We run crop-spraying crews who treat small fields that a tractor can't enter. We want an electric agricultural spraying drone, with several rotors and a tank, that one operator can carry to the field by van.

1. It carries 10 litres (10 kg) of liquid.
2. All-up mass stays within 25 kg, the limit of our pilots' licence.
3. It flies 10 minutes a sortie at 44.4 V, on two of the packs we already own: 22.2 V, 16 Ah, 76 × 190 × 65 mm, 1.95 kg each.
4. Spread for flight it is no wider than 2.1 m, turning blades included. Packed, it stands in a van space 1.0 × 1.0 m and 0.55 m high.
5. One person spreads it, refills it and changes packs without tools. The filling opening is at least 55 mm wide.
6. It sprays at least 2 litres a minute over a strip at least 3 m wide, from 1.5 m above the crop.
7. It holds its height over the crop and senses obstacles ahead and behind.
8. If one motor stops, it still comes down level.
9. It takes a landing at 1.5 m/s with a full tank and no lasting bend.
10. It works outdoors in rain and spray mist.
11. We need 300 a year, at a middle price. The maker is a metal and plastics shop. It has no carbon laminate, and moulds must pay for themselves at this volume.

---

## What the brief loads onto each rotor

The mass budget is 14.8 kg empty with packs, or 24.8 kg full. Without carbon laminate, plates and tubes are aluminium, and I estimate 17.0 kg empty. I therefore size for 27 kg: 27 × 9.81 = 265 N. Each arm is designed for 110 N of lift.

## How many rotors fit in 2.1 m

With 60 mm between blade tips, the width limit allows:

| Rotors | Largest diameter | Disc area | Verdict |
|---|---|---|---|
| 4 | 835 mm | 2.19 m² | most area, but can't stay level with one motor stopped |
| **6** | 660 mm | 2.05 m² | one can stop and its opposite can idle |
| 8 | 538 mm | 1.82 m² | least area, two more of every arm part |

I take six at 590 mm, with motors on a 650 mm radius. At 44 N a rotor needs about 360 W ideally, or 600 W at 60 % efficiency. At an estimated 4,200 rpm that is 1.4 N m. The motor gives 1.3 N m lasting and 3.5 N m peak. A 660 mm rotor would need about 1.5 N m.

Full throttle at 6,200 rpm gives about 96 N a rotor, so four rotors can carry the aircraft at 66 N each. The motors drive directly. Each has an 80 A controller in its pod.

## Keeping the balance as the tank empties

A tank in front of the packs, its load 200 mm off centre, would change the trim by 10 × 9.81 × 0.2 = 20 N m during a flight. I hang the tank under the frame between the legs, with its load 15 mm off centre: 1.5 N m. The packs lie in a well in its top, open to the rear. The filler stands on a nose at the front, so refilling and pack changes don't meet.

## Folding with the nozzles on

The nozzles reach 240 mm below the arm. An arm folding downwards would swing them into the tank. Mine fold 130° sideways about an upright pin at 385 mm radius, and the nozzles stay upright. The blades first swing back along their arms.

A threaded collar at each fold would need turning and could be left half tight. I use a thumb-pressed pin instead. Its cone, 8° to the axis, takes up the play, and a groove on its button shows only when it is home. The spring gives 11.5 N, and 16 N pressed.

Lift bends the fold by 110 × 0.265 = 29 N m. Over about 17 mm from the upper contact to the pins, that is 1.7 kN, shared by hinge pin and latch. The leads bend round a drum of 10.5 mm radius at the hinge.

The arm tube is 30 × 1 mm (section modulus 639 mm³). At the outer clamp's edge it sees 110 × 459 / 639 = 79 MPa. At the drain hole further out the nominal 56 MPa rises about threefold, to 170 MPa, still below the alloy's yield of about 275 MPa.

## Blades that pull 2.3 kN

Each blade turns on a steel bush seated in hub and cap, so the pivot screw tightens on steel and the blade stays free. A disc spring gives light friction. The pull at 6,200 rpm is an estimated 2.3 kN, to be proved by overspeed.

## Landing on tubes

Four 18 × 1.5 mm legs splay 20° to two skids. A bar of hardened steel tube ties the rear legs. I estimate that the gear springs back from 7.5 kN over 12 mm, which is 45 J. The required landing brings ½ × 27 × 1.5² = 30 J, plus 3 J of weight over that travel. The bar has no hole between its ends; split clamps carry the pump plate on it.

## Spraying behind the nose

Four 110° fan tips hang under the side and rear motors. The front arms carry none, so the aircraft doesn't fly into its own mist. A tip of this size passes 0.59 L/min at 3 bar, 2.4 L/min for four. The bought pump gives up to 5 L/min and 3.5 bar.

## Pieces at 300 a year

| Pieces | Material | Process and what it asks |
|---|---|---|
| Frame, battery and pump plates | aluminium 6061-T6 | laser; flat |
| Clamps, saddles | aluminium 6061-T6 | laser from plate; one outline, then drilled |
| Arm tubes | aluminium 6061-T6 | sawn, drilled in a jig |
| Legs, skids, spacers | aluminium 7075-T6 | sawn; spacers also turned |
| Cross bar | alloy steel 42CrMo4 | bent soft, then hardened |
| Fold sockets, hub | aluminium 6061-T6 | milled |
| Motor base, bell | aluminium 6061-T6 | turned, then milled |
| Motor shaft, fold pins, blade bushes | stainless steel 303 | turned |
| Pod halves, 12 each aircraft | aluminium A380 | die-cast; draft, even walls |
| Blades, skid tees | PA6-GF30 | injection moulded; cored roots |
| Tank | HDPE | rotationally moulded; 3 mm wall, blind insert pockets |
| Tank necks | HDPE | turned, spin-welded |
| Cover | ASA | vacuum formed; 3° draft |
| Grommets, bungs | rubber EPDM | moulded |

Only pieces with several copies in each aircraft get die-casting or injection tools. Eight of the tank's 24 inserts are spare.

Motor windings and magnets, controllers, fuses, pump, flow meter, nozzles, radars, plugs and fittings are bought.

## Leads and hoses

The packs join in series on a central board. A twisted pair and a signal lead run inside each arm. Hoses of 8 mm hang under the four spraying arms. The leads of the pump and the tank's sensors go down one rear leg. The pump's and the flight controller's supplies have plugs that fit no other socket.

## Assembly and service

Motors, pods and folds are built as complete arms. The lower plate gets clamps, legs and electronics. Each arm drops onto a dowel, is capped and plugged in, and the upper plate closes the frame. The tank slides between the legs, then pump, drops, cover and propellers follow. Three fasteners free the cover.

## Check against the brief

1. **10 litres:** to be tested. I estimate about 11 litres inside; the first tank will be filled to confirm it.
2. **25 kg:** missed. The aluminium aircraft is an estimated 27 kg full; 8 litres keeps it at 25 kg. Bought-in carbon tubes would be the first saving, but at 1.6 against 2.7 g/cm³ they take only about 0.5 kg off the 1.3 kg of all the aluminium tubes. The other 1.5 kg is about half of what plates, fold sockets and pods weigh, too much for them alone: tank, cover, clamps and hubs must get lighter as well, and the strength of all these and the tubes be worked out again.
3. **10 minutes, your packs:** the packs fit; endurance is to be tested. An average of 3.1 kW for 0.17 h takes 527 of 710 Wh.
4. **Size:** met. 2 × (650 + 295) mm = 1.89 m spread, against 2.1 m; packed, a circle of about 0.86 m in the 1.0 m square, and 0.49 m high against 0.55 m.
5. **No tools:** met. Thumb latches, hand-tightened cap, buckled straps and hand plugs; the opening is 61 mm at the strainer's mouth, against 55 mm.
6. **Spray:** 2.4 L/min at 3 bar and the 3 m strip are both to be tested. Plain geometry gives 1.3 + 2 × 1.5 × tan 55° = 5.6 m.
7. **Height and obstacles:** one radar looks down, one ahead, one behind; to be tested.
8. **One motor stopped:** to be tested. Lift suffices, but with a full tank the four motors then work at about 2 N m, above their lasting torque, and heading may drift. How long they stand that must be worked out against the time to land; if it is too short, the motors must be stronger.
9. **Landing:** to be tested. The spacers' studs neck to 3 mm, so I will gauge them first. Their pull in this landing must be worked out before that, and the studs thickened if it nears yield. On ground that grips the skids, a harder landing may lift the bar against the tank; the bar must sit lower if its room proves too small.
10. **Rain and mist:** to be tested. The electronics bay has a sponge seal and grommets, but also open weep holes. Motors are open, and the folds drain but aren't sealed. The central board needs a protective coating, which isn't in the model yet. The packs and their plugs lie outside the bay, so we must ask their makers what rain they take.
11. **Price:** not costed. Nor is it shown that the moulds pay for themselves at 300 a year; their cost must be set against machining or buying the same pieces.

Two more points are open. With a full tank, hover slightly exceeds the motors' lasting torque until the first litre or two is sprayed. Saving the 2 kg brings it to 1.4 × 25 / 27 = 1.3 N m, with nothing to spare, so a heat run must show whether a stronger, heavier motor is needed. The motors' supply has no main fuse, because one that opened would drop the aircraft. But a short in an arm could start a fire, so each arm has its own 60 A fuse on the central board. Its motor draws 2,200 / 44.4 = 50 A at most, and a fuse that opens stops only that motor. A short on the bench must show that the fuse breaks the packs' current and that the other five motors keep running. A short ahead of these fuses, in the packs' leads or on the board, is still unprotected: a fuse at each pack, rated above the six motors' 300 A, must be worked out before release.

The model that follows has neither the lighter pieces nor a stronger motor yet. We can't release the aircraft until it weighs no more than 25 kg full, with any heavier motors, its price and the moulds' payback are worked out, and in that state it has passed every test above.

design.py (build123d, millimetres) builds the pieces and their assembly, and ends with product, the parts list, where each made piece names the folder of its shop programs. Its other words: bodies: what moves as one, the first standing still; joins: how the copies of a body hold; joints: a tree, each at 0 in the pose drawn; stops: copies that meet at the end of a range; springs: their two ends; cables: drawn only; order: each copy with the way it comes from, and how far; show: about six seconds of the product at work; carries: the load of its use; yearly: how many are made in a year; spec: the ratings, loads, sizes and flows of such a product; drives: what moves each axis; tools: tool points with their payload; balances: it walks, flies, swims or balances; tolerances: datums, sizes and fits that matter, by piece. Part 1 of 4:

FILE: design.py
"""Six-rotor crop sprayer, 10 litres. The filler nose points to -y; arms 1 to 6 count anticlockwise from +x."""

from functools import cache
from math import atan2, cos, degrees, pi, radians, sin, sqrt, tan

from build123d import *


# Layout
MOTOR_R, FOLD_R, ARM_Z = 650, 385, 428
ARMS, SPRAY_ARMS, ARM_STEP = range(6), range(4), 60
ROTOR_POSE = (90, 0, 60, 30, 120, 90)  # each hub's angle to its arm
TUBE_D, LEG_D, TUBE_WALL, LEG_WALL = 30, 18, 1, 1.5
M3_CLEAR, M4_CLEAR = 3.4, 4.5
RUBBER_GRIP = 0.7  # interference of rubber sleeves and plugs
WASHER, LARGE_WASHER, THICK_WASHER = (4.3, 9, 0.8), (4.3, 12, 1), (4.3, 12, 1.6)  # ISO 7089, ISO 7093 and DIN 7349, M4
TAP_DRILL = {3: 2.5, 4: 3.3}

# Centre frame
PLATE_T, LOWER_INSET, UPPER_INSET = 2, 0.5, 8
CLAMP_R, CLAMP_W, CLAMP_H, CLAMP_T, CLAMP_BOLT, CLAMP_GAP = (112, 185), 44, 18, 12, 19, 0.4
DECK_SCREW, DECK_THREAD, HEAD_HOLE = 12, (4.8, 5.6), 6.2  # the upper plate has screws of its own, and clears the clamps' screw heads
ROOT_PIN = (3, 6)  # a dowel in the inner clamp sets each arm's roll and radius
DECK_LOW, DECK_HIGH = ARM_Z - CLAMP_H, ARM_Z + CLAMP_H  # the inner faces of the two plates
BELLY = DECK_LOW - PLATE_T
POSTS, POST_D, POST_THREAD = [(118, 118), (-118, 118), (0, -154)], 8, 7
SPACER_FLATS, SPACER_STUD, SPACER_THREAD = 8, 9, (8, 10.5)  # four spacers tie each leg's socket to both plates
LEAD_HOLES, LEAD_HOLE_D = [(150, 36), (-150, 36), (0, 127), (0, -127)], 22
BATTERY_LEAD, LEAD_PITCH, RADAR_LEAD, RADAR_LEAD_OFF, LOOM_HOLE_OFF = 6, 7.2, 3.2, 6.5, -3  # each grommet's holes grip its leads
ANTENNAS, ANTENNA_L = [(150, -38), (-150, -38)], 112
HATCH_R, WINDOW_R, WINDOW_SIZE, ARM_WINDOW, UPPER_REACH = 96, 124, (62, 36), (50, 26), 195
WEEP_R, WEEP_D = (90, 203), 3  # the bay drains under each arm's root and in each lug, whichever way it leans

# Cover
COVER_Z, COVER_WALL, COVER_DRAFT, COVER_EDGE = 412, 2.1, 3, 5  # the wall: 3 mm sheet, as formed
SEAL_W, SEAL_T = 6, 3  # the cover's rim squeezes a sponge strip on the lower plate by a third
COVER_FLAT, LUG_R, LUG_TIP, LUG_ROOT = 179, 220, 24, 41
DECK_H, WING_H, WING_RISE = 58, 75, 0.045
VALLEY = [(4, -230), (50, 28), (230, 139), (230, 260)]
NOTCH_D, GROMMET_D = 38, 44
POST_L = COVER_Z + DECK_H - COVER_WALL - DECK_HIGH - PLATE_T
KNOB_D, KNOB_H, SEAL_WASHER = 22, 3, (3.2, 9, 1)

# Arm fold: x outward from the hinge; the latch lies toward +y
SOCKET_D, SOCKET_L, SOCKET_BORE = 35, 50, 30.1
JOINT_X, INNER_HEAD, OUTER_HEAD, INNER_FLOOR, OUTER_FLOOR = 5.5, 17, 11.5, 16, 10
FOLD_ANGLE, HINGE_Y, HINGE_D, KNUCKLE_R, FORK_H, TONGUE_H, FORK_PLAY = 130, -15, 5, 5, 18, 11, 0.2
FLANK_Y, KNUCKLE_IN, HEAD_Y = HINGE_Y - KNUCKLE_R, HINGE_Y + KNUCKLE_R + 0.1, 23
FORK_DEEP = KNUCKLE_R * tan(radians(FOLD_ANGLE / 2))  # folded, the tongue's flank stops on this floor
# the leads lie one above another in an upright way that passes their plug, and fold round the tongue's drum at three diameters' radius
DRUM_R, WAY_H, WAY_EDGE, ARM_LEAD = 10.5, 21, 0.8, 4.2
WAY_W = -2 * (HINGE_Y + DRUM_R)
# two disc springs draw the pin's shoulder and the tongue onto the lower cheek with 530 N: no end play, and 1 N m of friction that holds the arm folded
HINGE_BUSH, BUSH_FLANGE, DISC_SIZE, DISC_H = (7, 6), (10, 1), (5.2, 12, 0.6), 0.7  # a disc is 0.95 high when free
FORK_LOW, PIN_HEAD, PIN_FLATS, PIN_THREAD = TONGUE_H + BUSH_FLANGE[1], (9, 2), 7, 7
# the latch: the key's ramp pushes the pin in, and the spring drives the pin's self-locking cone into the keyhole, which takes up all play
LATCH_X, LATCH_D, LATCH_FLOOR, LATCH_TRAVEL, LATCH_WEAR = -2, 11, 5.6, 3.4, 0.6
CONE_Y, CONE_ANGLE, CONE_LEAD, NECK_D = (12, 15.3), 8, 0.4, 7
KEY_Y, KEY_REACH, KEY_RAMP, KEY_SLOT, KEY_ROOM, KEY_DEEP = (12.5, 17.5), 14, (6, 0.7), 7.3, (11.7, 17.8), 14.6
GUIDE_THREAD, GUIDE_Y, GUIDE_FLATS, GUIDE_HEAD = (12, 0.75), 18, 13, 1.5
BUTTON_D, BUTTON_END, WITNESS = 6, 31, (0.8, 0.15)  # the witness groove shows only when the pin is home
SPRING_D, SPRING_WIRE, SPRING_COILS, SPRING_FREE, SPRING_L, SPRING_POCKET = 4.2, 0.6, 19, 31, 22, 4.4  # 11.5 N home, 16 N pressed
EAR_Y, EAR_OUT, EAR_H, EAR_L = -22.5, -26.5, 6, 12
SLIT, SLIT_SAW, SLIT_END = 1.2, 40, (36, -32.5)  # the slitting saw's diameter, and where its centre stops
RIB_W, RIB_H, PEG_X, PEG_HOLE = 8, 19, 33, 3.1
SLEEVE_BLEND, POCKET_R, PIN_PLAY = 4.2, 2.6, 0.04
ROOT_R, TIE_R, COUPLING_R, HOSE_DROP, HOSE_D = 100, (318, 505), 560, 31, 8
# water that gets into a fold leaves by a drain under the inner tube; a bung shuts the tube's root outboard of the dowel's hole
TUBE_DRAIN_R, BUNG_FLOOR, BUNG_WALL, BUNG_FLANGE, BUNG_SLOT, BUNG_DRAFT = 327, (14.5, 18.5), 1.2, 1.5, 5, 4
SIGNAL_LEAD, BUNG_LEADS = 2.4, [(0, -2.6), (0, -8.2), (-5.5, -1.5)]  # plus, minus and signal, across and above the arm's axis

# Motor pod: x outward from the rotor's axis, z from the tube's axis
POD_R, POD_TOP, POD_DEEP, POD_WALL, POD_FLOOR, POD_DRAFT = 36, 8, 19, 2, 3, 5
NOSE_X, NOSE_W, COLLAR_X, TUBE_END, POD_GAP = 48, 29, -95, -40, 0.3
FIN_X, FIN_PITCH, FIN_COUNT, FIN_W, FIN_T = -92, 4.4, 13, 43, 2.4
EAR_FINS, EAR_FIN_W, NECK_FINS = 5, 34, 2  # the first fins are short, beside the screws; the last run over the neck
POD_PEG, POD_EAR_H = -50, 6
GATE_W, GATE_H = 10, 2.8  # the land where the casting's gate is trimmed
COLLAR_SCREWS = [(x, y) for x in (-89, -80) for y in (-20.5, 20.5)]
NOSE_SCREWS = [(21, -23), (21, 23)]
PAD_Z, DRAIN_X, DRAIN_D = -13, -27, 3
PHASE_AT, PHASE_D, PHASE_LEAD, PHASE_WINDOW = (-15, -21), 12, 3.5, (11, 19)  # 14 AWG leads; the mount's window passes their plug
PHASE_PLUG_AT, PHASE_PLUG, PHASE_NOSE = (-17.5, 7), (9, 18, 5), (6, 16, 5)
LENS_X, LENS_L, LENS_W, LENS_H, LENS_WALL = 43, 7, 23.6, 11, 1.5
LAMP_W, LAMP_H, LAMP_T, LAMP_CORNER, LAMP_WIRE = 22, 10, 1, 1, 8.5
ESC_SIZE = (48, 32, 11)

# Motor: the inside
MOTOR_D, BASE_FLOOR, BASE_RIM, RIM_WALL, STATOR_Z, POST_TOP = 69.4, 11, 16, 1.8, 18, 36
STATOR_D, STATOR_BORE, STATOR_H, STATOR_SEAT, AIR_GAP = 62, 27, 15, 38, 0.4
BEARING_ID, BEARING_OD, BEARING_W, BEARING_Z, BEARING_PRESS = 10, 22, 6, (11, 29), 0.01  # 6900-2RS; the upper one is pressed in, the lower one slides
RING_R, RACEWAY = 6.9, (1.5, 0.4)
RING_TOP, RING_BORE, BELL_TOP, BELL_WEB, BELL_ROOF = 36, 66.6, 42, 2.5, 37
# channels under the bell's closed top are a radial fan; it draws air through the stator from holes in the base's rim, which also drain it
FAN_COUNT, FAN_W, FAN_R, INLET_COUNT, INLET_D = 12, 8, 19, 12, 4
BEARING_TOP = BEARING_Z[1] + BEARING_W
# the retainer clamps both inner rings and their spacer against the bell; a wave spring under the lower outer ring preloads the pair
SHAFT_HEAD, SHAFT_PRESS, RETAINER_D, RETAINER_T, SHAFT_SHORT = 14, 0.04, 13, 1.5, 0.8
WAVE_SIZE = (17.5, 21.8, 1.3)  # as fitted; 2.4 high when free
SHAFT_FOOT = BEARING_Z[0] + SHAFT_SHORT
FOOT_CIRCLE, HUB_CIRCLE = 30, 20

# Propeller, 23 x 8.8
PIVOT_R, HUB_D, HUB_END, HUB_T, CAP_T = 28, 28, 10.5, 7, 2.5
BLADE_T, BLADE_EYE, SHIM_D, SHIM_T = 9, 13, 20, 0.5  # at 6200 rpm the blade pulls 2.3 kN, and the eye sees 63 MPa
CORE_R, CORE_W, CORE_END, CORE_WEB = 9.2, 1.6, 24, 4  # a ring groove and five along the blade core out the thick root
# the bush stands in hub and cap and carries the blade's pull; the pivot screw tightens on its end, flush with the cap
BUSH_D, BUSH_BORE, BUSH_SEAT = 10, 5, 1.2
# a disc spring to DIN 2093, C 20, presses the blade up against the cap with 200 N (90 to 255 over all tolerances): 0.25 N m of friction
BLADE_DISC, BLADE_DISC_H = (10.2, 20, 0.5), 0.85  # 1.15 high when free
BLADE_SWING = 105  # how far a blade swings until it meets the hub
HUB_GAP = BLADE_DISC_H + BLADE_T + 2 * SHIM_T
BUSH_OUT, BUSH_L = BUSH_D - PIN_PLAY, BUSH_SEAT + HUB_GAP + CAP_T
BLADE_LIFT = BLADE_DISC_H + SHIM_T + BLADE_T / 2  # from the hub's face to the middle of the root
BLADE_Z = BELL_TOP + HUB_T + BLADE_LIFT
HUB_TOP = BELL_TOP + HUB_T + HUB_GAP + CAP_T
# from the pivot, leading edge, trailing edge, pitch angle, thickness, thickness at the edges
BLADE = [(11, 13, -13, 0, 9, 9), (17, 13, -14.5, 2, 7.2, 6), (25, 14, -23, 9, 5.2, 3), (34, 16, -32, 14, 4.8, 1.4), (49, 18.5, -36, 17, 4.4, 1),
         (77, 19, -35, 16.5, 4.2, 1), (117, 17, -31, 14, 3.8, 1), (167, 14, -25, 10.5, 3.2, 1), (217, 11, -18.5, 8.5, 2.6, 1),
         (245, 9, -15, 7.5, 2.2, 1), (259, 6.5, -13, 7, 1.9, 1), (267, 1, -11, 7, 1.5, 1)]

# Drop tubes and nozzles
DROP_L, FLANGE_D, FLANGE_T, FLANGE_SLEEVE, FLANGE_L, FLANGE_SCREW, FLANGE_BOLT = 166, 37, 3, 22, 45, 15, 30
DROP_TURN = (0, 60, -60, 0)  # each drop stands square to the aircraft, so that all four fans lie across the flight path
DROP_SLOT, DROP_SLOT_W = (48, 104), 9.5
NOZZLE_L, NOZZLE_THREAD, NOZZLE_CAP_H, NOZZLE_CAP_D, NOZZLE_PEG = 47, 20, 16, 35, 8
LEG_BORE = LEG_D - 2 * TUBE_WALL
NOZZLE_SPIGOT, NOZZLE_GRIP, TAIL_THREAD, TAIL_L, BARB_L = LEG_BORE - 0.3, 16, 10, 6, 8
TIP_FLANGE, TIP_FLATS, TIP_T, TIP_SEAT = 15, 12, 2, 1.5  # the tip's flats lie in the body and clock its fan

# Landing gear: along a leg, z counts from the skid's axis and x points outward
TRACK, LEG_Y, SPLAY, SKID_L, SKID_Z, SKID_END_HOLE = 258, 72, 20, 564, 18, (275, 4.5)
SLEEVE_D, SLEEVE_FROM, SLEEVE_L, SLEEVE_EDGE = 36, 112, 156, 4
LEG_TOP = (BELLY - SKID_Z) / cos(radians(SPLAY))
TEE_D, TEE_W, TEE_H, TEE_SEAT, TEE_BOLT, TEE_FACE, TEE_GAP = 24, 40, 48, 11.5, 34, 12.5, 0.3
WEB_T, WEB_SCREW, WEB_FACE = 3, 15, 5.5  # a web on either side of the leg, with a screw through it
SHOE_SIZE, SHOE_H, SHOE_L, SHOE_FLOOR, SHOE_BOLT, SHOE_FLAT, SHOE_SCREWS = (30, 44), 18, 54, 14, 38, 11.5, (16, 32)
SHOE_CORE = 14  # lightens the socket above the leg's end
LEG_L = LEG_TOP - SHOE_FLOOR - TEE_SEAT
SADDLE_Z, SADDLE_W, SADDLE_H, SADDLE_SCREW, SADDLE_EAR, TANK_OFF = 271, 38, 20, 15, 4.5, 40
SADDLE_FOOT, SADDLE_FOOT_T, SADDLE_FOOT_SCREW, SADDLE_WALL, SADDLE_THREAD = 57, 4, 24, 3.5, (8.5, 10)
BAR_D, BAR_WALL, BAR_LEG, BAR_Z, BAR_SLOPE, BAR_BEND, BAR_FLAT, BAR_TIP = 10, 1, 158, 113, 30, 40, 22, 9
BAR_Y = LEG_Y + LEG_D / 2 + BAR_WALL
CRUSH_D = 6
GRIP_X, GRIP_W, GRIP_T, GRIP_H, GRIP_EAR, GRIP_SCREW = 24, 30, 12, 8, 4, 11  # two split clamps hold the pump plate, so that the bar has no hole
LOOM_TIES, LOOM_OFF, LOOM_D = (340, 215), 17, 10
HOSE_CLAMP_Z, HOSE_CLAMP_H, HOSE_CLAMP_OFF = 350, 18, 24

# Tank
TANK_TOP, TANK_CHINE, TANK_FLOOR, TANK_WALL, TANK_EDGE = 278, 168, 118, 3, 18
TANK_FLOOR_W, TANK_CORNER = 132, [(98, -200), (170, -128), (170, 200)]
TANK_SIDE = [(-90, TANK_FLOOR), (50, TANK_FLOOR), (168, 176), (160, TANK_TOP), (-152, TANK_TOP), (-186, 232), (-186, 184)]
SNOUT_R, SNOUT_TOP, SNOUT_SLOPE = 51, 287, [(-100, 137), (-330, 262)]
WELL_W, WELL_FRONT, WELL_Z = 164, -112, 250
NECK_L, NECK_PITCH, NECK_LEAD = 20, 3, 1  # both necks are turned and spin-welded in
FILLER_Y, FILLER_D, FILLER_HOLE, FILLER_BORE, FILLER_TOP = -255, 80, 70, 64, SNOUT_TOP + NECK_L
OUTLET_Y, OUTLET_D, OUTLET_HOLE, OUTLET_BORE, OUTLET_Z = 22, 36, 25, 20, TANK_FLOOR - NECK_L
# the spout turns in the neck on an O-ring, squeezed by a fifth, until its union nut is tight
SPOUT_FLANGE, SPOUT_D, SPOUT_L, SPOUT_SPIGOT, SPOUT_BORE, SPOUT_RING, RING_GROOVE = (32, 3), 24, 23, 10, 12, (16, 2.5), (4, 7.3)
UNION_WALL, UNION_H = 2.5, 12
LID_H, LID_WALL, LID_RIBS, GASKET_T, GASKET_SQUEEZE, GASKET_GROOVE = 21, 3, 12, 2, 0.4, 1.2
POCKET_D, POCKET_L = 6, 9.5  # the wall closes round each blind pocket, and shrinks to the size of the loose pin that forms it
# the inserts are set in hot, not moulded in
# the crests of their two knurls are 0.4 over the pocket; what these melt fills the teeth, the waist between them and the 1.5 under the tip
INSERT_D, INSERT_L, INSERT_CORE, INSERT_FLOOR = POCKET_D + 0.4, POCKET_L - 1.5, 5.4, 0.8
INSERT_RIM, INSERT_KNURLS, INSERT_KNURL, INSERT_TEETH = 0.5, (0.5, 4.5), 2.5, 16
INSERT_FLANGE, INSERT_PROUD = 9, 1.5  # under the battery plate and the terrain radar; the others are flush
TANK_SLOT, STOP_HOLE, SADDLE_HOLE = 9, 7, 5.3  # slots and wide holes take up the tank's shrinkage and its growth in the sun
TRAY_W, TRAY_Y = 156, (-103, 150)
TRAY_Z = WELL_Z + INSERT_PROUD
PAD_T = 2
BATTERY_Z = TRAY_Z + PLATE_T + PAD_T
BATTERY_SIZE, BATTERY_Y, STRAP_Y, STRAP_W, STRAP_T = (76, 190, 65), 13, (-45, 65), 25, 1.2
STOP_L, STOP_LEG, STOP_T, STOP_PLAY, STOP_SCREW = 150, 15, 1.5, 0.5, (68, 9)  # a rubber-faced angle before and behind the packs
STOP_OFF = BATTERY_SIZE[1] / 2 + STOP_PLAY + PAD_T
TRAY_SCREWS = [(x * STOP_SCREW[0], BATTERY_Y + y * (STOP_OFF + STOP_SCREW[1])) for x in (-1, 1) for y in (-1, 1)]
ALTIMETER_Y, ALTIMETER_SCREWS = -45, (90, 56)
PUMP_Y, PUMP_D, PUMP_SCREWS, PUMP_PORT, METER_AT, METER_SCREW = 156, 50, 44, 17, (98, 100), 12
PUMP_T, PORT_D, SEAM = 3, 13, 0.6
PUMP_Z = BAR_Z - GRIP_H - PUMP_T  # the underside of the pump plate

# Radars and electronics
RADAR_SIZE, RADAR_Y, RADAR_TILT, RADAR_SCREW, RADAR_MID, CASE_SCREWS = (64, 78, 18), 206, 10, 18, 36, (57, 71)
BRACKET_W, BRACKET_T, BRACKET_FROM, BRACKET_L, BRACKET_BOLT, BRACKET_BEND = 52, 3, 142, 50, (18, 160), 3
BOARD_FLAT, BOARD_T, BOARD_LIFT, BOARD_HOLE, BOARD_HOLE_D, STANDOFF_D = 70, 2, 6, 31, 3.2, 4.2
BOARD_Z = DECK_LOW + BOARD_LIFT
BOARD_TOP = BOARD_Z + BOARD_T
BOARD_HOLES = [(x * BOARD_HOLE, y * BOARD_HOLE) for x in (-1, 1) for y in (-1, 1)]
SOCKET_PINS = [(BOARD_FLAT - 15.35, y) for y in (-3.6, 3.6)]  # XT60PW, lying with its mouth at the edge
BATTERY_HOLE, BATTERY_PADS = 4.6, [(64, 28), (57, 41), (-57, 41), (-64, 28)]  # plus, the two ends of the series link, minus
PUMP_OUTLET, MODULE_OUTLET, XT30_PITCH = (4, 62), (14, -58), 5
XT60_SIZE, FC_SIZE, FC_PAD = (16, 15.6, 8.2), (72, 48, 18), 3
FUSE_SIZE, FUSE_IN = (11, 5, 4), 25  # each arm's fuse lies behind its socket, this far in from the board's edge
SIGNAL_PLUG, SENSOR_SOCKET, SENSOR_PLUG = (7.5, 4, 3.5), (6, 4), (8.5, 13)
# each supply has a plug of its own, which fits no other socket: the flight controller's feed, and the pump's 44.4 V
FEED_PLUG, FEED_NOSE, FEED_X, POWER_SOCKET, POWER_PLUG = (13, 8.5, 7), (12, 7, 7), -13.5, (9, 6), (12, 16)
PMU_Y, PMU_SIZE, RADIO_X = -98, (54, 28, 16), -148
PMU_Z = DECK_LOW + FC_PAD  # its pad lifts it off the bay's floor
COMPASS_AT, COMPASS_FOOT = (-48, -145), 12  # under a wing of the cover, between two arms and far from the battery leads
PLUG_Z, PLUG_SIZE, BOOT_L, BALANCE_SIZE = 322, (15, 33, 24), 30, (26, 22, 7)

ON = (Align.CENTER, Align.CENTER, Align.MIN)
FLIP = Rot(180, 0, 0)
RADIAL, ALONG_Y = Rot(0, 90, 0), Rot(-90, 0, 0)  # lay a piece's z along +x, +y
EAST, WEST, NORTH, SOUTH = (1, 0, 0), (-1, 0, 0), (0, 1, 0), (0, -1, 0)


# ---------------------------------------------------------------- helpers

def swung(point, angle):
    c, s = cos(radians(angle)), sin(radians(angle))
    return point[0] * c - point[1] * s, point[0] * s + point[1] * c


def mirrored(half):
    return [*half, *[(-x, y) for x, y in half[::-1]]]


def shifted(points, inset):
    """A polygon, anticlockwise, with each side moved in by inset."""
    if sum(a[0] * b[1] - a[1] * b[0] for a, b in zip(points, points[1:] + points[:1])) < 0:
        points = points[::-1]
    out = []
    for a, b, c in zip(points[-1:] + points, points, points[1:] + points[:1]):
        u, v = (Vector(b) - Vector(a)).normalized(), (Vector(c) - Vector(b)).normalized()
        way = Vector(-u.Y - v.Y, u.X + v.X) / (1 + u.dot(v))
        out.append((b[0] + way.X * inset, b[1] + way.Y * inset))
    return out


def oblong(x0, x1, y0, y1):
    return [(x0, y0), (x1, y0), (x1, y1), (x0, y1)]


def drafted(points, z0, z1, angle, inset=0):
    """A polygon's prism from z0 to z1 whose sides lean in by angle."""
    first = [(*p, z0) for p in shifted(points, inset)]
    last = [(*p, z1) for p in shifted(points, inset + abs(z1 - z0) * tan(radians(angle)))]
    sides = zip(first, first[1:] + first[:1], last[1:] + last[:1], last)
    return Solid(Shell([Face(Wire.make_polygon(corners)) for corners in (first[::-1], last, *sides)]))


def prism(plane, points, inset=0, length=900):
    return Solid.extrude(plane.offset(-length / 2) * Face(Wire.make_polygon(shifted(points, inset))), plane.z_dir * length)


def spun(profile):
    """A solid of revolution about z from (radius, z) corners."""
    return Solid.revolve(Face(Wire.make_polygon([(r, 0, z) for r, z in profile])), 360, Axis.Z)


def rod(start, end, d):
    way = Vector(end) - Vector(start)
    return Solid.make_cylinder(d / 2, way.length, Plane(start, z_dir=way))


def tapped(size, thread, drilled):
    """A blind tapped hole that runs down from z = 0."""
    core = TAP_DRILL[size] / 2
    return spun([(0, 0), (size / 2, 0), (size / 2, -thread), (core, -thread), (core, -drilled), (0, -drilled - 0.6 * core)])


def hexagon(flats, z0, z1):
    return Solid.extrude(Face(Wire.make_polygon([(*swung((flats / sqrt(3), 0), a), z0) for a in range(0, 360, 60)])), (0, 0, z1 - z0))


def ring_profile(bore, outside, z0, z1):
    return oblong(bore / 2, outside / 2, z0, z1)


def revolved(profile):
    with BuildPart() as part:
        with BuildSketch(Plane.XZ):
            Polygon(*profile, align=None)
        revolve(axis=Axis.Z)
    return part.part


def ring(bore, outside, height):
    return revolved(ring_profile(bore, outside, 0, height))


def tube(d, length, holes, wall=TUBE_WALL):
    """A tube along z from 0; holes: (height, diameter, direction, through both walls)."""
    with BuildPart() as part:
        with BuildSketch():
            Circle(d / 2)
            Circle(d / 2 - wall, mode=Mode.SUBTRACT)
        extrude(amount=length)
        for z, size, (x, y), both in holes:
            add(rod((-x * d * both, -y * d * both, z), (x * d, y * d, z), size), mode=Mode.SUBTRACT)
    return part.part


# ---------------------------------------------------------------- centre frame and cover

def body_plan():
    root = (COVER_FLAT - LUG_ROOT * sin(radians(30))) / cos(radians(30))
    return [swung(p, k * ARM_STEP) for k in ARMS for p in ((root, -LUG_ROOT), (LUG_R, -LUG_TIP), (LUG_R, LUG_TIP), (root, LUG_ROOT))]


CLAMP_BOLTS, DECK_SCREWS = ([swung((r, y), k * ARM_STEP) for k in ARMS for r in CLAMP_R for y in (-off, off)] for off in (CLAMP_BOLT, DECK_SCREW))
SHOE_X = TRACK - LEG_TOP * sin(radians(SPLAY))
SHOE_HOLES = [swung((SHOE_X + x * SHOE_SCREWS[0] / 2, leg + y * SHOE_SCREWS[1] / 2), side) for side in (0, 180) for leg in (-LEG_Y, LEG_Y) for x in (-1, 1) for y in (-1, 1)]
BRACKET_HOLES = [swung((x * BRACKET_BOLT[0], BRACKET_BOLT[1]), side) for side in (0, 180) for x in (-1, 1)]
WEEPS = [swung((r, 0), k * ARM_STEP) for k in ARMS for r in WEEP_R]


def make_lower_plate():
    with BuildPart() as part:
        with BuildSketch() as plan:
            Polygon(*shifted(body_plan(), LOWER_INSET), align=None)
            fillet(plan.vertices(), COVER_EDGE - LOWER_INSET)
            for points, d in ((CLAMP_BOLTS + BRACKET_HOLES, M3_CLEAR), (BOARD_HOLES, STANDOFF_D), (SHOE_HOLES, M4_CLEAR), (LEAD_HOLES, LEAD_HOLE_D), (ANTENNAS, 6.6), (WEEPS, WEEP_D)):
                with Locations(*points):
                    Circle(d / 2, mode=Mode.SUBTRACT)
        extrude(amount=PLATE_T)
    return part.part


def make_upper_plate():
    with BuildPart() as part:
        with BuildSketch() as plan:
            Polygon(*shifted(body_plan(), UPPER_INSET), align=None)
            RegularPolygon(UPPER_REACH, 6, major_radius=False, rotation=30, mode=Mode.INTERSECT)
            RegularPolygon(HATCH_R, 6, rotation=30, mode=Mode.SUBTRACT)
            fillet(plan.vertices(), 6)
            with Locations((0, WINDOW_R), (0, -WINDOW_R)):
                SlotOverall(*WINDOW_SIZE, mode=Mode.SUBTRACT)
            with PolarLocations(sum(CLAMP_R) / 2, len(ARMS)):
                SlotOverall(*ARM_WINDOW, mode=Mode.SUBTRACT)
            for points, d in ((DECK_SCREWS + POSTS, M3_CLEAR), (CLAMP_BOLTS, HEAD_HOLE), (SHOE_HOLES, M4_CLEAR)):
                with Locations(*points):
                    Circle(d / 2, mode=Mode.SUBTRACT)
        extrude(amount=PLATE_T)
    return part.part


def clamp_half(d=TUBE_D, width=CLAMP_W, height=CLAMP_H, thick=CLAMP_T):
    """The tube runs along z, the back lies at y = height."""
    with BuildPart() as part:
        with BuildSketch() as plan:
            Polygon(*oblong(-width / 2, width / 2, CLAMP_GAP, height), align=None)
            fillet(plan.vertices(), 1)
            Circle(d / 2, mode=Mode.SUBTRACT)
        extrude(amount=thick / 2, both=True)
    return part.part


def make_arm_clamp():  # the lower half, tapped M3 from both faces
    with BuildPart() as part:
        add(clamp_half())
        add([rod((x, 0, 0), (x, CLAMP_H, 0), d) for x, d in ((-CLAMP_BOLT, 3), (0, ROOT_PIN[0]), (CLAMP_BOLT, 3))], mode=Mode.SUBTRACT)
    return part.part


def make_clamp_cap():
    with BuildPart() as part:
        add(clamp_half())
        for side in (-1, 1):
            add([rod((side * CLAMP_BOLT, 0, 0), (side * CLAMP_BOLT, CLAMP_H, 0), M3_CLEAR), Pos(side * DECK_SCREW, CLAMP_H, 0) * ALONG_Y * tapped(3, *DECK_THREAD)], mode=Mode.SUBTRACT)
    return part.part


def stud(size, length, z=0):
    """A thread's corners from its tip up to the shoulder at z, with its relief."""
    r, root = size / 2, size / 2 - 0.5
    return [(0, z - length), (root, z - length), (r, z - length + 0.5), (r, z - 1.2), (root, z - 1.2), (root, z)]


def make_spacer():
    with BuildPart() as part:
        add(hexagon(SPACER_FLATS, 0, 2 * CLAMP_H))
        add(spun([*stud(4, SPACER_STUD), (0, 0)]))
        add(Pos(0, 0, 2 * CLAMP_H) * tapped(4, *SPACER_THREAD), mode=Mode.SUBTRACT)
    return part.part


def make_cover_post():  # tapped M3 from both ends
    core, r = TAP_DRILL[3] / 2, POST_D / 2
    return revolved([(1.5, 0), (r - 0.4, 0), (r, 0.4), (r, POST_L - 0.4), (r - 0.4, POST_L), (1.5, POST_L), (1.5, POST_L - POST_THREAD),
                     (core, POST_L - POST_THREAD), (core, POST_THREAD), (1.5, POST_THREAD)])


@cache
def cover_form(inset, below=0):
    """The cover as one solid, inset from its skin: a lugged hexagon with two raised wings."""
    with BuildPart() as part:
        add(drafted(body_plan(), -below, WING_H + 15, COVER_DRAFT, inset - below * tan(radians(COVER_DRAFT))))
        split(bisect_by=Plane((0, 0, WING_H - inset), z_dir=(0, -WING_RISE, 1)), keep=Keep.BOTTOM)
        add(drafted(mirrored(VALLEY), DECK_H - inset, WING_H + 12, -45, -inset * tan(radians(22.5))), mode=Mode.SUBTRACT)
        fillet([e for e in part.edges() if e.center().Z > 1], COVER_EDGE - inset)
    return part.part


def make_cover():
    with BuildPart() as part:
        add(cover_form(0))
        add(cover_form(COVER_WALL, 2), mode=Mode.SUBTRACT)
        for k in ARMS:
            way = Vector(swung((1, 0), k * ARM_STEP))
            with BuildSketch(Plane(way * (LUG_R - 8), x_dir=(0, 0, 1), z_dir=way)):
                SlotCenterToCenter(2 * (ARM_Z - COVER_Z), NOTCH_D)
            extrude(amount=12, mode=Mode.SUBTRACT)
        with Locations(*[(x, y, DECK_H) for x, y in POSTS]):
            Cylinder(M4_CLEAR / 2, 10, mode=Mode.SUBTRACT)
    return part.part


GROMMET_R = (TUBE_D - RUBBER_GRIP) / 2
GROMMET_IN = 8
GROMMET = [(GROMMET_R, 0), (GROMMET_D / 2, 0), (GROMMET_D / 2, 2), (TUBE_D / 2 + 2.5, 4), (TUBE_D / 2 + 1, 10), (GROMMET_R, 10)]


def make_arm_grommet():  # behind its flange it fills the cover's notch, down to the seal toward +x
    with BuildPart() as part:
        add(revolved(GROMMET))
        with BuildSketch():
            Circle(NOTCH_D / 2)
            split(bisect_by=Plane.YZ, keep=Keep.BOTTOM)
            Rectangle(ARM_Z - COVER_Z, NOTCH_D, align=(Align.MIN, Align.CENTER))
            Circle(GROMMET_R, mode=Mode.SUBTRACT)
        extrude(amount=-GROMMET_IN)
    return part.part


# ---------------------------------------------------------------- arms and folds

INNER_L = FOLD_R - INNER_FLOOR - ROOT_R
OUTER_L = MOTOR_R + TUBE_END - FOLD_R - OUTER_FLOOR
INNER_HOLES = [(CLAMP_R[0] - ROOT_R, PEG_HOLE, (1, 0), False), (TUBE_DRAIN_R - ROOT_R, PEG_HOLE, (1, 0), False), (FOLD_R - PEG_X - ROOT_R, PEG_HOLE, (-1, 0), False)]
OUTER_HOLES = [(z, PEG_HOLE, (-1, 0), False) for z in (PEG_X - OUTER_FLOOR, OUTER_L + POD_PEG - TUBE_END)]
PINCH_X = SOCKET_L - EAR_L / 2


def make_inner_tube():
    return tube(TUBE_D, INNER_L, INNER_HOLES)


def make_outer_tube():
    return tube(TUBE_D, OUTER_L, OUTER_HOLES)


BUNG_R = (TUBE_D + RUBBER_GRIP) / 2 - TUBE_WALL
BUNG_HOLES = [((-z, y), d) for (y, z), d in zip(BUNG_LEADS, (ARM_LEAD, ARM_LEAD, SIGNAL_LEAD))]


def bung_slot(reach):
    """The slot in a bung's skirt; it widens toward the flange."""
    return drafted(oblong(0, reach, -BUNG_SLOT / 2, BUNG_SLOT / 2), BUNG_FLOOR[0], -BUNG_FLANGE, -BUNG_DRAFT)


def make_arm_bung():  # its flange lies on the tube's end, and the root's dowel stands in its slot
    # a knife slit from the rim to each hole takes the lead, and the tube squeezes it shut; the slits are not drawn
    (near, far), hollow = BUNG_FLOOR, BUNG_R - BUNG_WALL
    with BuildPart() as part:
        add(revolved([(hollow, -BUNG_FLANGE), (BUNG_R + 1, -BUNG_FLANGE), (BUNG_R + 1, 0), (BUNG_R, 0), (BUNG_R, far - 1), (BUNG_R - 1, far), (0, far), (0, near), (hollow, near)]))
        add(bung_slot(TUBE_D), mode=Mode.SUBTRACT)
        add([rod((*p, near), (*p, far), d) for p, d in BUNG_HOLES], mode=Mode.SUBTRACT)
    return part.part


def socket_section(y0, y1, half):
    """A socket across its tube: the barrel with its top rib, and a wing from y0 to y1."""
    with BuildSketch() as section:
        Circle(SOCKET_D / 2)
        Polygon(*mirrored([(RIB_W / 2 + 6, RIB_H - 6), (RIB_W / 2, RIB_H)]), align=None)
        Polygon(*oblong(y0, y1, -half, half), align=None)
        on_barrel = [v for v in section.vertices() if abs(Vector(v).length - SOCKET_D / 2) < 0.01 and abs(v.X) > RIB_W / 2]
        fillet(on_barrel, SLEEVE_BLEND)
    return Plane.YZ * section.sketch


def lead_way():  # across the arm
    with BuildSketch() as room:
        RectangleRounded(WAY_W, WAY_H, SLEEVE_BLEND)
    return room.sketch


def socket_body(way, head, floor, block):
    """What both sockets share behind their heads: slit sleeve, pinch ear, bores and screw holes. way: the side on which the tube lies."""
    with BuildPart() as part:
        extrude(Pos(way * head, 0, 0) * socket_section(EAR_OUT, 0, EAR_H), SOCKET_L - head, dir=(way, 0, 0))
        with BuildSketch():
            with Locations((way * (head + SOCKET_L - EAR_L) / 2, -SOCKET_D / 2 - 10.1)):
                RectangleRounded(SOCKET_L - EAR_L - head, 20, SLEEVE_BLEND)
            with Locations((way * head, FLANK_Y - 5)):
                Rectangle(10, 10)
        extrude(amount=RIB_H, both=True, mode=Mode.SUBTRACT)
        add(block)
        mouth = SOCKET_BORE / 2
        add(Rot(0, 90 * way, 0) * spun([(0, floor), (mouth, floor), (mouth, SOCKET_L - 0.5), (mouth + 0.5, SOCKET_L), (0, SOCKET_L)]), mode=Mode.SUBTRACT)
        extrude(Plane.YZ * lead_way(), floor, dir=(way, 0, 0), mode=Mode.SUBTRACT)
        chamfer([e for e in part.edges() if all(abs(v.X - way * floor) < 0.01 and abs(v.Y) < WAY_W for v in e.vertices()) and e.length < WAY_H], WAY_EDGE)
        with BuildSketch():
            with Locations((way * (SLIT_END[0] + 20), SLIT_END[1])):
                SlotCenterToCenter(40, SLIT_SAW)
        extrude(amount=SLIT / 2, both=True, mode=Mode.SUBTRACT)
        add([rod((way * PINCH_X, EAR_Y, 0), (way * PINCH_X, EAR_Y, RIB_H), M3_CLEAR), rod((way * PINCH_X, EAR_Y, 0), (way * PINCH_X, EAR_Y, -RIB_H), 3),
             rod((way * PEG_X, 0, 0), (way * PEG_X, 0, RIB_H), 3), rod((0, HINGE_Y, -FORK_H), (0, HINGE_Y, FORK_H), HINGE_D),
             rod((0, HINGE_Y, -TONGUE_H), (0, HINGE_Y, FORK_H), HINGE_BUSH[0])], mode=Mode.SUBTRACT)
    return part.part


def fork_slot():  # across the arm; it holds the tongue and the leads
    with BuildSketch() as slot:
        Polygon(*oblong(FLANK_Y - 20, WAY_W / 2, -FORK_LOW, FORK_LOW + FORK_PLAY), align=None)
        fillet(slot.vertices().group_by(Axis.X)[-1], SLEEVE_BLEND)
    return slot.sketch


def key_pocket():  # across the arm
    with BuildSketch() as pocket:
        with Locations((sum(KEY_ROOM) / 2, 0)):
            RectangleRounded(KEY_ROOM[1] - KEY_ROOM[0], 2 * (TONGUE_H + 0.2 + POCKET_R), POCKET_R)
    return pocket.sketch


LATCH_AXIS = Pos(LATCH_X, 0, 0) * ALONG_Y  # the latch's z is the fold's y
PIN_R, JOURNAL_R, LATCH_R, BUTTON_R = ((d - PIN_PLAY) / 2 for d in (HINGE_D, HINGE_BUSH[0], LATCH_D, BUTTON_D))


def cone_r(y):
    return LATCH_R - (y - CONE_Y[0]) * tan(radians(CONE_ANGLE))


def make_inner_socket():
    with BuildPart() as head:
        with BuildSketch(Plane.YZ.offset(-INNER_HEAD)) as face:
            Polygon(*oblong(FLANK_Y, HEAD_Y, -FORK_H, FORK_H), align=None)
            fillet(face.vertices().group_by(Axis.Y)[-1], 6)
        extrude(amount=INNER_HEAD + JOINT_X)
        with BuildSketch():  # the knuckle
            Polygon(*oblong(0, JOINT_X, FLANK_Y, KNUCKLE_IN), align=None)
            Polygon(*oblong(0, KNUCKLE_R, HINGE_Y, KNUCKLE_IN), align=None, mode=Mode.SUBTRACT)
            with Locations((0, HINGE_Y)):
                Circle(KNUCKLE_R, mode=Mode.SUBTRACT)
        extrude(amount=FORK_H, both=True, mode=Mode.SUBTRACT)
        for room, deep in ((fork_slot(), FORK_DEEP), (key_pocket(), KEY_DEEP)):
            extrude(Plane.YZ.offset(-deep) * room, deep + JOINT_X, dir=(1, 0, 0), mode=Mode.SUBTRACT)
        add([LATCH_AXIS * rod((0, 0, y), (0, 0, HEAD_Y), d) for y, d in ((LATCH_FLOOR, LATCH_D), (KEY_Y[1], GUIDE_THREAD[0]))], mode=Mode.SUBTRACT)
    return socket_body(-1, INNER_HEAD, INNER_FLOOR, head.part)


def tongue_plans():
    """From above: the hinge's drum, and the latch's key, whose back swings about the hinge."""
    with BuildSketch() as drum:
        with Locations((0, HINGE_Y)):
            Circle(DRUM_R)
        Polygon(*oblong(0, JOINT_X, FLANK_Y, HINGE_Y + DRUM_R), align=None)
        Polygon(*oblong(-DRUM_R, JOINT_X, FLANK_Y, 0), align=None, mode=Mode.INTERSECT)
        fillet(drum.vertices().sort_by(Axis.X)[0], 2)
    with BuildSketch() as key:
        with Locations((0, HINGE_Y)):
            Circle(KEY_Y[1] - HINGE_Y)
        Polygon(*oblong(0, JOINT_X, *KEY_Y), align=None)
        Polygon((-KEY_REACH, KEY_Y[0] + KEY_RAMP[1]), (KEY_RAMP[0] - KEY_REACH, KEY_Y[0]), (JOINT_X, KEY_Y[0]), (JOINT_X, HEAD_Y), (-KEY_REACH, HEAD_Y), align=None, mode=Mode.INTERSECT)
    return drum.sketch, key.sketch


def make_outer_socket():
    with BuildPart() as head:
        extrude(Pos(JOINT_X, 0, 0) * socket_section(FLANK_Y, SOCKET_D / 2 + 1.5, TONGUE_H), OUTER_HEAD - JOINT_X, dir=(1, 0, 0))
        for plan in tongue_plans():
            extrude(plan, TONGUE_H, both=True)
        # the keyhole, whose slot passes only the pin's neck
        add(LATCH_AXIS * spun([(0, CONE_Y[0]), *[(cone_r(y), y) for y in (CONE_Y[0], KEY_ROOM[1])], (0, KEY_ROOM[1])]), mode=Mode.SUBTRACT)
        with BuildSketch(Plane.XZ.offset(-KEY_ROOM[0])):
            with Locations((LATCH_X, 0)):
                Rectangle(KEY_REACH, KEY_SLOT, align=(Align.MAX, Align.CENTER))
        extrude(amount=KEY_ROOM[0] - KEY_ROOM[1], mode=Mode.SUBTRACT)
    return socket_body(1, OUTER_HEAD, OUTER_FLOOR, head.part)


PIN_FOOT, PIN_NECK = -FORK_H - 2 * DISC_H, FORK_H + 0.5  # the nut tightens on the foot; the head stands clear of the fork
HINGE_PIN = [*stud(4, PIN_THREAD, PIN_FOOT), (PIN_R, PIN_FOOT), (PIN_R, FORK_LOW), (JOURNAL_R, FORK_LOW), (JOURNAL_R, PIN_NECK), (PIN_HEAD[0] / 2, PIN_NECK),
             (PIN_HEAD[0] / 2, PIN_NECK + PIN_HEAD[1]), (0, PIN_NECK + PIN_HEAD[1])]
LATCH_FOOT, NECK_END, SPRING_SEAT, GUIDE_TOP = LATCH_FLOOR + LATCH_TRAVEL, GUIDE_Y - LATCH_WEAR, LATCH_FLOOR + SPRING_L, HEAD_Y + GUIDE_HEAD
LATCH_PIN = [(0, BUTTON_END), (BUTTON_R - 0.6, BUTTON_END), (BUTTON_R, BUTTON_END - 0.6), (BUTTON_R, NECK_END), (NECK_D / 2, NECK_END), (NECK_D / 2, CONE_Y[1]),
             (cone_r(CONE_Y[1]) - CONE_LEAD, CONE_Y[1]), (cone_r(CONE_Y[1] - CONE_LEAD), CONE_Y[1] - CONE_LEAD), (LATCH_R, CONE_Y[0]), (LATCH_R, LATCH_FOOT + 0.3),
             (LATCH_R - 0.3, LATCH_FOOT), (SPRING_POCKET / 2, LATCH_FOOT), (SPRING_POCKET / 2, SPRING_SEAT), (0, SPRING_SEAT)]
GUIDE_BORE = BUTTON_D + 0.1


def make_hinge_pin():
    with BuildPart() as part:
        add(revolved(HINGE_PIN))
        with Locations(*[(0, side * (PIN_FLATS / 2 + 1), PIN_NECK) for side in (-1, 1)]):
            Box(PIN_HEAD[0], 2, PIN_HEAD[1], align=ON, mode=Mode.SUBTRACT)
    return part.part


def make_latch_pin():  # cone, neck and button are one piece, with the spring inside
    with BuildPart() as part:
        add(revolved(LATCH_PIN))
        add(spun(ring_profile(2 * (BUTTON_R - WITNESS[1]), NECK_D, GUIDE_TOP, GUIDE_TOP + WITNESS[0])), mode=Mode.SUBTRACT)
    return part.part


def make_latch_guide():  # carries the button's end, and keeps the pin in when the arm is folded
    with BuildPart() as part:
        add(hexagon(GUIDE_FLATS, HEAD_Y, GUIDE_TOP))
        add(spun([*stud(GUIDE_THREAD[0], HEAD_Y - GUIDE_Y, HEAD_Y), (0, HEAD_Y)]))
        add(rod((0, 0, GUIDE_Y), (0, 0, GUIDE_TOP), GUIDE_BORE), mode=Mode.SUBTRACT)
    return part.part


def make_latch_spring():
    return ring(SPRING_D - 2 * SPRING_WIRE, SPRING_D, SPRING_L)


# ---------------------------------------------------------------- motor pod

def pod_plan(inset):
    """The pod from above: a circle drawn out to the lamp's nose."""
    with BuildSketch() as plan:
        with BuildLine():
            r, nose = POD_R - inset, (NOSE_X - inset, NOSE_W / 2 - inset * 0.55)
            far = nose[0] ** 2 + nose[1] ** 2
            along, aside = r * r / far, r * sqrt(far - r * r) / far
            touch = (along * nose[0] - aside * nose[1], along * nose[1] + aside * nose[0])
            Polyline((touch[0], -touch[1]), (nose[0], -nose[1]), nose, touch)
            ThreePointArc(touch, (-r, 0), (touch[0], -touch[1]))
        make_face()
    return plan.sketch


def pod_room(depth, channel):
    """What the core forms in either half, drawn upward: the controller's room, the tube's seat and the way for the leads."""
    with BuildPart() as part:
        extrude(pod_plan(POD_WALL), depth, taper=POD_DRAFT)
        add(rod((COLLAR_X - 5, 0, 0), (TUBE_END + 2, 0, 0), TUBE_D) & drafted(oblong(COLLAR_X - 9, TUBE_END + 0.8, -20, 20), 0, 20, 3))
        add(drafted(oblong(TUBE_END - 4, -24, -11, 11), 0, channel, 5))
    return part.part


def pod_half(height, fin_height, collar_end):
    """The outside of either half, drawn upward from the parting: pod, finned collar and ears."""
    with BuildPart() as part:
        extrude(pod_plan(0), height, taper=POD_DRAFT)
        fins = [FIN_X + i * FIN_PITCH for i in range(FIN_COUNT)]
        spine = prism(Plane.YZ, mirrored([(7, 12), (6, RIB_H)])) & drafted(oblong(COLLAR_X - 1, fins[-NECK_FINS - 1] + FIN_T / 2 + 0.6, -25, 25), 0, 25, 2)
        add((rod((COLLAR_X - 1, 0, 0), (-25, 0, 0), SOCKET_D) + spine) & drafted(oblong(COLLAR_X, collar_end, -25, 25), 0, 25, 2))
        add(drafted(oblong(-GATE_W / 2, GATE_W / 2, -POD_R - 0.1, POD_R + 0.1), 0, GATE_H, 1.5))
        add(drafted(oblong(-POD_R - 2, -26, -17, 17), 0, min(height, 14) - 0.5, 14))
        for i, x in enumerate(fins):
            width, high = EAR_FIN_W if i < EAR_FINS else FIN_W, fin_height + (1.5 if i >= FIN_COUNT - NECK_FINS else 0)
            shoulders = prism(Plane.YZ, mirrored([(FIN_W / 2 + 1, -1), (FIN_W / 2 + 1, high - 10), (13, high)]))
            add(drafted(oblong(x - FIN_T / 2, x + FIN_T / 2, -width / 2, width / 2), 0, RIB_H + 1, 1.5) & shoulders)
        with BuildSketch():
            with Locations((sum(p[0] for p in COLLAR_SCREWS) / 4, 0)):
                RectangleRounded(18, 50, 4)
        extrude(amount=POD_EAR_H, taper=3)
        with Locations((TUBE_END + 3, 0, 0)):  # the collars stand apart, so that their screws squeeze the tube
            Box(70, 60, POD_GAP, align=(Align.MAX, Align.CENTER, Align.MIN), mode=Mode.SUBTRACT)
    return part.part


FOOT_SCREWS = [swung((FOOT_CIRCLE / 2, 0), 45 + 90 * i) for i in range(4)]
HUB_SCREWS = [swung((HUB_CIRCLE / 2, 0), 45 + 90 * i) for i in range(4)]
PILOT_TOP, PILOT_BORE = BEARING_Z[0] - WAVE_SIZE[2], 17
PHASE = Pos(*PHASE_AT) * Rot(0, 0, degrees(atan2(*PHASE_AT[::-1])))  # x points away from the shaft


def mount_room():
    visor = [(POD_R - 2, POD_TOP - POD_FLOOR + 0.4), (NOSE_X - 2, 0.6), (NOSE_X + 2, 0.6), (NOSE_X + 2, 12), (POD_R - 2, 12)]
    return pod_room(POD_TOP - POD_FLOOR, POD_TOP - POD_FLOOR - 0.5) - prism(Plane.XZ, visor)


def tray_room():
    return pod_room(POD_DEEP - POD_WALL, 10)


def phase_window():
    with BuildPart() as part:
        with BuildSketch(Plane.XY.offset(POD_TOP)):
            RectangleRounded(*PHASE_WINDOW, 3)
        extrude(amount=-POD_FLOOR - 0.5, taper=-3)
    return PHASE * part.part


@cache
def mount_casting():
    with BuildPart() as part:
        add(pod_half(POD_TOP, RIB_H - 1.5, 0.5 - POD_R))
        add(prism(Plane.XZ, [(POD_R - 1, POD_TOP), (NOSE_X + 2, 2), (NOSE_X + 2, 12), (POD_R - 1, 12)]), mode=Mode.SUBTRACT)
        add(mount_room(), mode=Mode.SUBTRACT)
        with Locations(*NOSE_SCREWS):
            Cone(3.4, 3.7, POD_TOP - 1, align=ON)
        with Locations((0, 0, POD_TOP)):  # the pilot centres the motor and carries the bearings' wave spring
            Cone(BEARING_OD / 2 - 0.1, BEARING_OD / 2 - 0.25, PILOT_TOP - POD_TOP, align=ON)
        Cone(PILOT_BORE / 2 + 0.6, PILOT_BORE / 2, PILOT_TOP, align=ON, mode=Mode.SUBTRACT)
        add(phase_window(), mode=Mode.SUBTRACT)
    return part.part


def make_motor_mount():
    with BuildPart() as part:
        add(mount_casting())
        for points, d in ((COLLAR_SCREWS + FOOT_SCREWS, M3_CLEAR), (NOSE_SCREWS + [(POD_PEG, 0)], 3)):
            with Locations(*points):
                Cylinder(d / 2, RIB_H, align=ON, mode=Mode.SUBTRACT)
    return part.part


FLANGE_HOLES = [swung((0, FLANGE_SCREW), k * ARM_STEP) for k in ARMS]  # six, so that one flange stands square on any arm
DROP_SCREWS = FLANGE_HOLES[::2]


def lamp_notch():
    return drafted(oblong(LENS_X - 4, NOSE_X + 6, -LENS_W / 2 - 0.7, LENS_W / 2 + 0.7), 0, LENS_H, 3.2)

@cache
def tray_casting():  # drawn open side down
    with BuildPart() as part:
        add(pod_half(POD_DEEP, RIB_H - 4.5, 4 - POD_R))
        add(tray_room(), mode=Mode.SUBTRACT)
        add(lamp_notch(), mode=Mode.SUBTRACT)
        with Locations((0, 0, -PAD_Z)):  # the pad takes the controller's heat and the drop tube's screws
            Cone(18.5, 19, POD_DEEP + PAD_Z - 1, align=ON)
        with Locations(*NOSE_SCREWS):
            Cone(3.1, 3.7, POD_DEEP - 1, align=ON)
    return part.part


def make_controller_tray():
    with BuildPart() as part:
        add(tray_casting())
        for points, d in ((NOSE_SCREWS, M3_CLEAR), (COLLAR_SCREWS + DROP_SCREWS, 3), ([(DRAIN_X, 0)], DRAIN_D)):
            with Locations(*points):
                Cylinder(d / 2, POD_DEEP, align=ON, mode=Mode.SUBTRACT)
    return part.part


def lens_room():
    return drafted(oblong(-LENS_H / 2, LENS_H / 2, -LENS_W / 2, LENS_W / 2), 0, LENS_L - LENS_WALL, 1, LENS_WALL)


def make_lamp_lens():  # shines along z
    with BuildPart() as part:
        add(drafted(oblong(-LENS_H / 2, LENS_H / 2, -LENS_W / 2, LENS_W / 2), 0, LENS_L, 0.6))
        fillet(part.faces().sort_by(Axis.Z)[-1].edges(), 1.2)
        add(lens_room(), mode=Mode.SUBTRACT)
    return part.part


def make_lamp_board():
    with BuildPart() as part:
        with BuildSketch():
            RectangleRounded(LAMP_W, LAMP_H, LAMP_CORNER)
        extrude(amount=LAMP_T)
    return part.part


# ---------------------------------------------------------------- motor and propeller

UPPER_SEAT = BEARING_OD - BEARING_PRESS
MOTOR_BASE = [(BEARING_OD / 2 + 0.4, POD_TOP), (MOTOR_D / 2 - 0.5, POD_TOP), (MOTOR_D / 2, POD_TOP + 0.5), (MOTOR_D / 2, BASE_RIM), (STATOR_SEAT / 2, BASE_RIM), (STATOR_SEAT / 2, STATOR_Z),
              (STATOR_BORE / 2 - 0.02, STATOR_Z), (STATOR_BORE / 2 - 0.02, POST_TOP - 0.5), (STATOR_BORE / 2 - 0.5, POST_TOP), (9.5, POST_TOP), (9.5, BEARING_TOP),
              (UPPER_SEAT / 2, BEARING_TOP), (UPPER_SEAT / 2, BEARING_Z[1]), (BEARING_OD / 2, BEARING_Z[1] - 1), (BEARING_OD / 2, POD_TOP + 0.4)]
SPIGOT_R, SPIGOT_Z = RING_BORE / 2 - 0.02, STATOR_Z + STATOR_H + 0.5
BELL = [(BEARING_ID / 2, SPIGOT_Z), (SPIGOT_R - 0.4, SPIGOT_Z), (SPIGOT_R, SPIGOT_Z + 0.4), (SPIGOT_R, RING_TOP), (MOTOR_D / 2, RING_TOP),
        (MOTOR_D / 2, BELL_TOP - 1.5), (MOTOR_D / 2 - 1.5, BELL_TOP), (BEARING_ID / 2 + 0.5, BELL_TOP), (BEARING_ID / 2, BELL_TOP - 0.5)]
BELL_ROOM = SPIGOT_R - 1.8
SHAFT = [(0, SHAFT_FOOT), (BEARING_ID / 2 - 0.4, SHAFT_FOOT), (BEARING_ID / 2, SHAFT_FOOT + 0.4), (BEARING_ID / 2, BEARING_TOP + 0.5), ((BEARING_ID + SHAFT_PRESS) / 2, BEARING_TOP + 1),
         ((BEARING_ID + SHAFT_PRESS) / 2, BELL_TOP), (SHAFT_HEAD / 2 - 0.03, BELL_TOP), (SHAFT_HEAD / 2 - 0.03, BELL_TOP + 2.5), (SHAFT_HEAD / 2 - 0.5, BELL_TOP + 3), (0, BELL_TOP + 3)]
SHAFT_THREAD, BASE_THREAD = (8, 11), (6.5, 8)
SPACER_L = BEARING_Z[1] - BEARING_Z[0] - BEARING_W
SPACER_BORE = BEARING_ID + 0.1
INLETS = [swung((MOTOR_D / 2, 0), 360 / INLET_COUNT * (i + 0.5)) for i in range(INLET_COUNT)]
INLET_Z = BASE_FLOOR + INLET_D / 2 + 0.1


def make_motor_base():
    with BuildPart() as part:
        add(revolved(MOTOR_BASE))
        add(spun(ring_profile(STATOR_SEAT, MOTOR_D - 2 * RIM_WALL, BASE_FLOOR, STATOR_Z)), mode=Mode.SUBTRACT)
        add(rod((*PHASE_AT, 0), (*PHASE_AT, BASE_RIM), PHASE_D), mode=Mode.SUBTRACT)
        add([rod((0.9 * x, 0.9 * y, INLET_Z), (1.1 * x, 1.1 * y, INLET_Z), INLET_D) for x, y in INLETS], mode=Mode.SUBTRACT)
        add([Pos(*p, POD_TOP) * FLIP * tapped(3, *BASE_THREAD) for p in FOOT_SCREWS], mode=Mode.SUBTRACT)
    return part.part


def make_motor_bell():
    with BuildPart() as part:
        add(revolved(BELL))
        add(spun([(0, SPIGOT_Z), (BELL_ROOM, SPIGOT_Z), (BELL_ROOM, BELL_ROOF), (RETAINER_D / 2, BELL_ROOF), (RETAINER_D / 2, BEARING_TOP), (0, BEARING_TOP)]), mode=Mode.SUBTRACT)
        with BuildSketch(Plane.XY.offset(SPIGOT_Z)):
            with PolarLocations(FAN_R + 10, FAN_COUNT):
                SlotCenterToCenter(20, FAN_W)
        extrude(amount=BELL_TOP - BELL_WEB - SPIGOT_Z, mode=Mode.SUBTRACT)
        with Locations(*HUB_SCREWS):
            Cylinder(1.5, BELL_TOP, align=ON, mode=Mode.SUBTRACT)
    return part.part


def make_motor_shaft():
    with BuildPart() as part:
        add(revolved(SHAFT))
        add(Pos(0, 0, SHAFT_FOOT) * FLIP * tapped(4, *SHAFT_THREAD), mode=Mode.SUBTRACT)
    return part.part


def make_bearing_spacer():  # between the inner rings
    return ring(SPACER_BORE, RETAINER_D, SPACER_L)


def make_shaft_retainer():
    return ring(M4_CLEAR, RETAINER_D, RETAINER_T)


def hub_plan():
    with BuildSketch() as plan:
        with BuildLine():
            lean = (HUB_D / 2 - HUB_END) / PIVOT_R
            a, b = (HUB_D / 2 * lean, HUB_D / 2 * sqrt(1 - lean ** 2)), (PIVOT_R + HUB_END * lean, HUB_END * sqrt(1 - lean ** 2))
            for s in (-1, 1):
                ThreePointArc((-a[0], s * a[1]), (0, s * HUB_D / 2), (a[0], s * a[1]))
                ThreePointArc((s * b[0], b[1]), (s * (PIVOT_R + HUB_END), 0), (s * b[0], -b[1]))
                for t in (-1, 1):
                    Line((s * a[0], t * a[1]), (s * b[0], t * b[1]))
        make_face()
    return plan.sketch


PIVOTS = [(-PIVOT_R, 0), (PIVOT_R, 0)]


def make_propeller_hub():
    with BuildPart() as part:
        extrude(hub_plan(), HUB_T, dir=(0, 0, 1))
        Cylinder(HUB_D / 2, HUB_T + HUB_GAP, align=ON)
        for points, d in (([(0, 0)], SHAFT_HEAD), (HUB_SCREWS, M3_CLEAR), (PIVOTS, 4)):
            with Locations(*points):
                Cylinder(d / 2, HUB_T + HUB_GAP, align=ON, mode=Mode.SUBTRACT)
        with Locations(*[(*p, HUB_T - BUSH_SEAT) for p in PIVOTS]):
            Cylinder(BUSH_D / 2, BUSH_SEAT, align=ON, mode=Mode.SUBTRACT)
    return part.part


def make_hub_cap():
    with BuildPart() as part:
        extrude(hub_plan(), CAP_T, dir=(0, 0, 1))
        for points, d in (([(0, 0)], 10), (HUB_SCREWS, M3_CLEAR), (PIVOTS, BUSH_D)):
            with Locations(*points):
                Cylinder(d / 2, CAP_T, align=ON, mode=Mode.SUBTRACT)
    return part.part


def blade_section(x, lead, trail, angle, thick, land):
    """A flat-bottomed aerofoil, thickest a third behind its leading edge."""
    def skin(side, share):
        steps = (0, 0.04, 0.12, 0.3, 0.5, 0.75, 1)
        fullness = (0, 0.42, 0.76, 1, 0.88, 0.5, 0)
        return [Vector(x, y := lead + (trail - lead) * u, y * tan(radians(angle)) + side * (land / 2 + share * (thick - land) * f)) for u, f in zip(steps, fullness)], steps

    (top, steps), (bottom, _) = skin(1, 0.85), skin(-1, 0.15)
    return Wire([Edge.make_spline(top, parameters=list(steps)), Edge.make_line(top[-1], bottom[-1]),
                 Edge.make_spline(bottom[::-1], parameters=[1 - u for u in steps[::-1]]), Edge.make_line(bottom[0], top[0])])


@cache
def make_ccw_blade():
    with BuildPart() as part:
        add(Solid.make_loft([blade_section(*row) for row in BLADE]))
        with BuildSketch():
            Circle(BLADE_EYE)
            split(bisect_by=Plane.YZ, keep=Keep.BOTTOM)
            Rectangle(BLADE[0][0], 2 * BLADE_EYE, align=(Align.MIN, Align.CENTER))
            Circle(BUSH_D / 2 + 0.1, mode=Mode.SUBTRACT)
        extrude(amount=BLADE_T / 2, both=True)
        with BuildSketch(Plane.XY.offset(CORE_WEB / 2), Plane.XY.offset(-CORE_WEB / 2 - BLADE_T)):
            with GridLocations(1, CORE_R / 2, 1, 5):
                Rectangle(CORE_END, CORE_W, align=(Align.MIN, Align.CENTER))
            Circle(CORE_R + CORE_W / 2)
            Circle(CORE_R - CORE_W / 2, mode=Mode.SUBTRACT)
        extrude(amount=BLADE_T, mode=Mode.SUBTRACT)
    return part.part


def make_cw_blade():
    return mirror(make_ccw_blade(), Plane.XZ)


def make_blade_bush():
    return ring(BUSH_BORE, BUSH_OUT, BUSH_L)
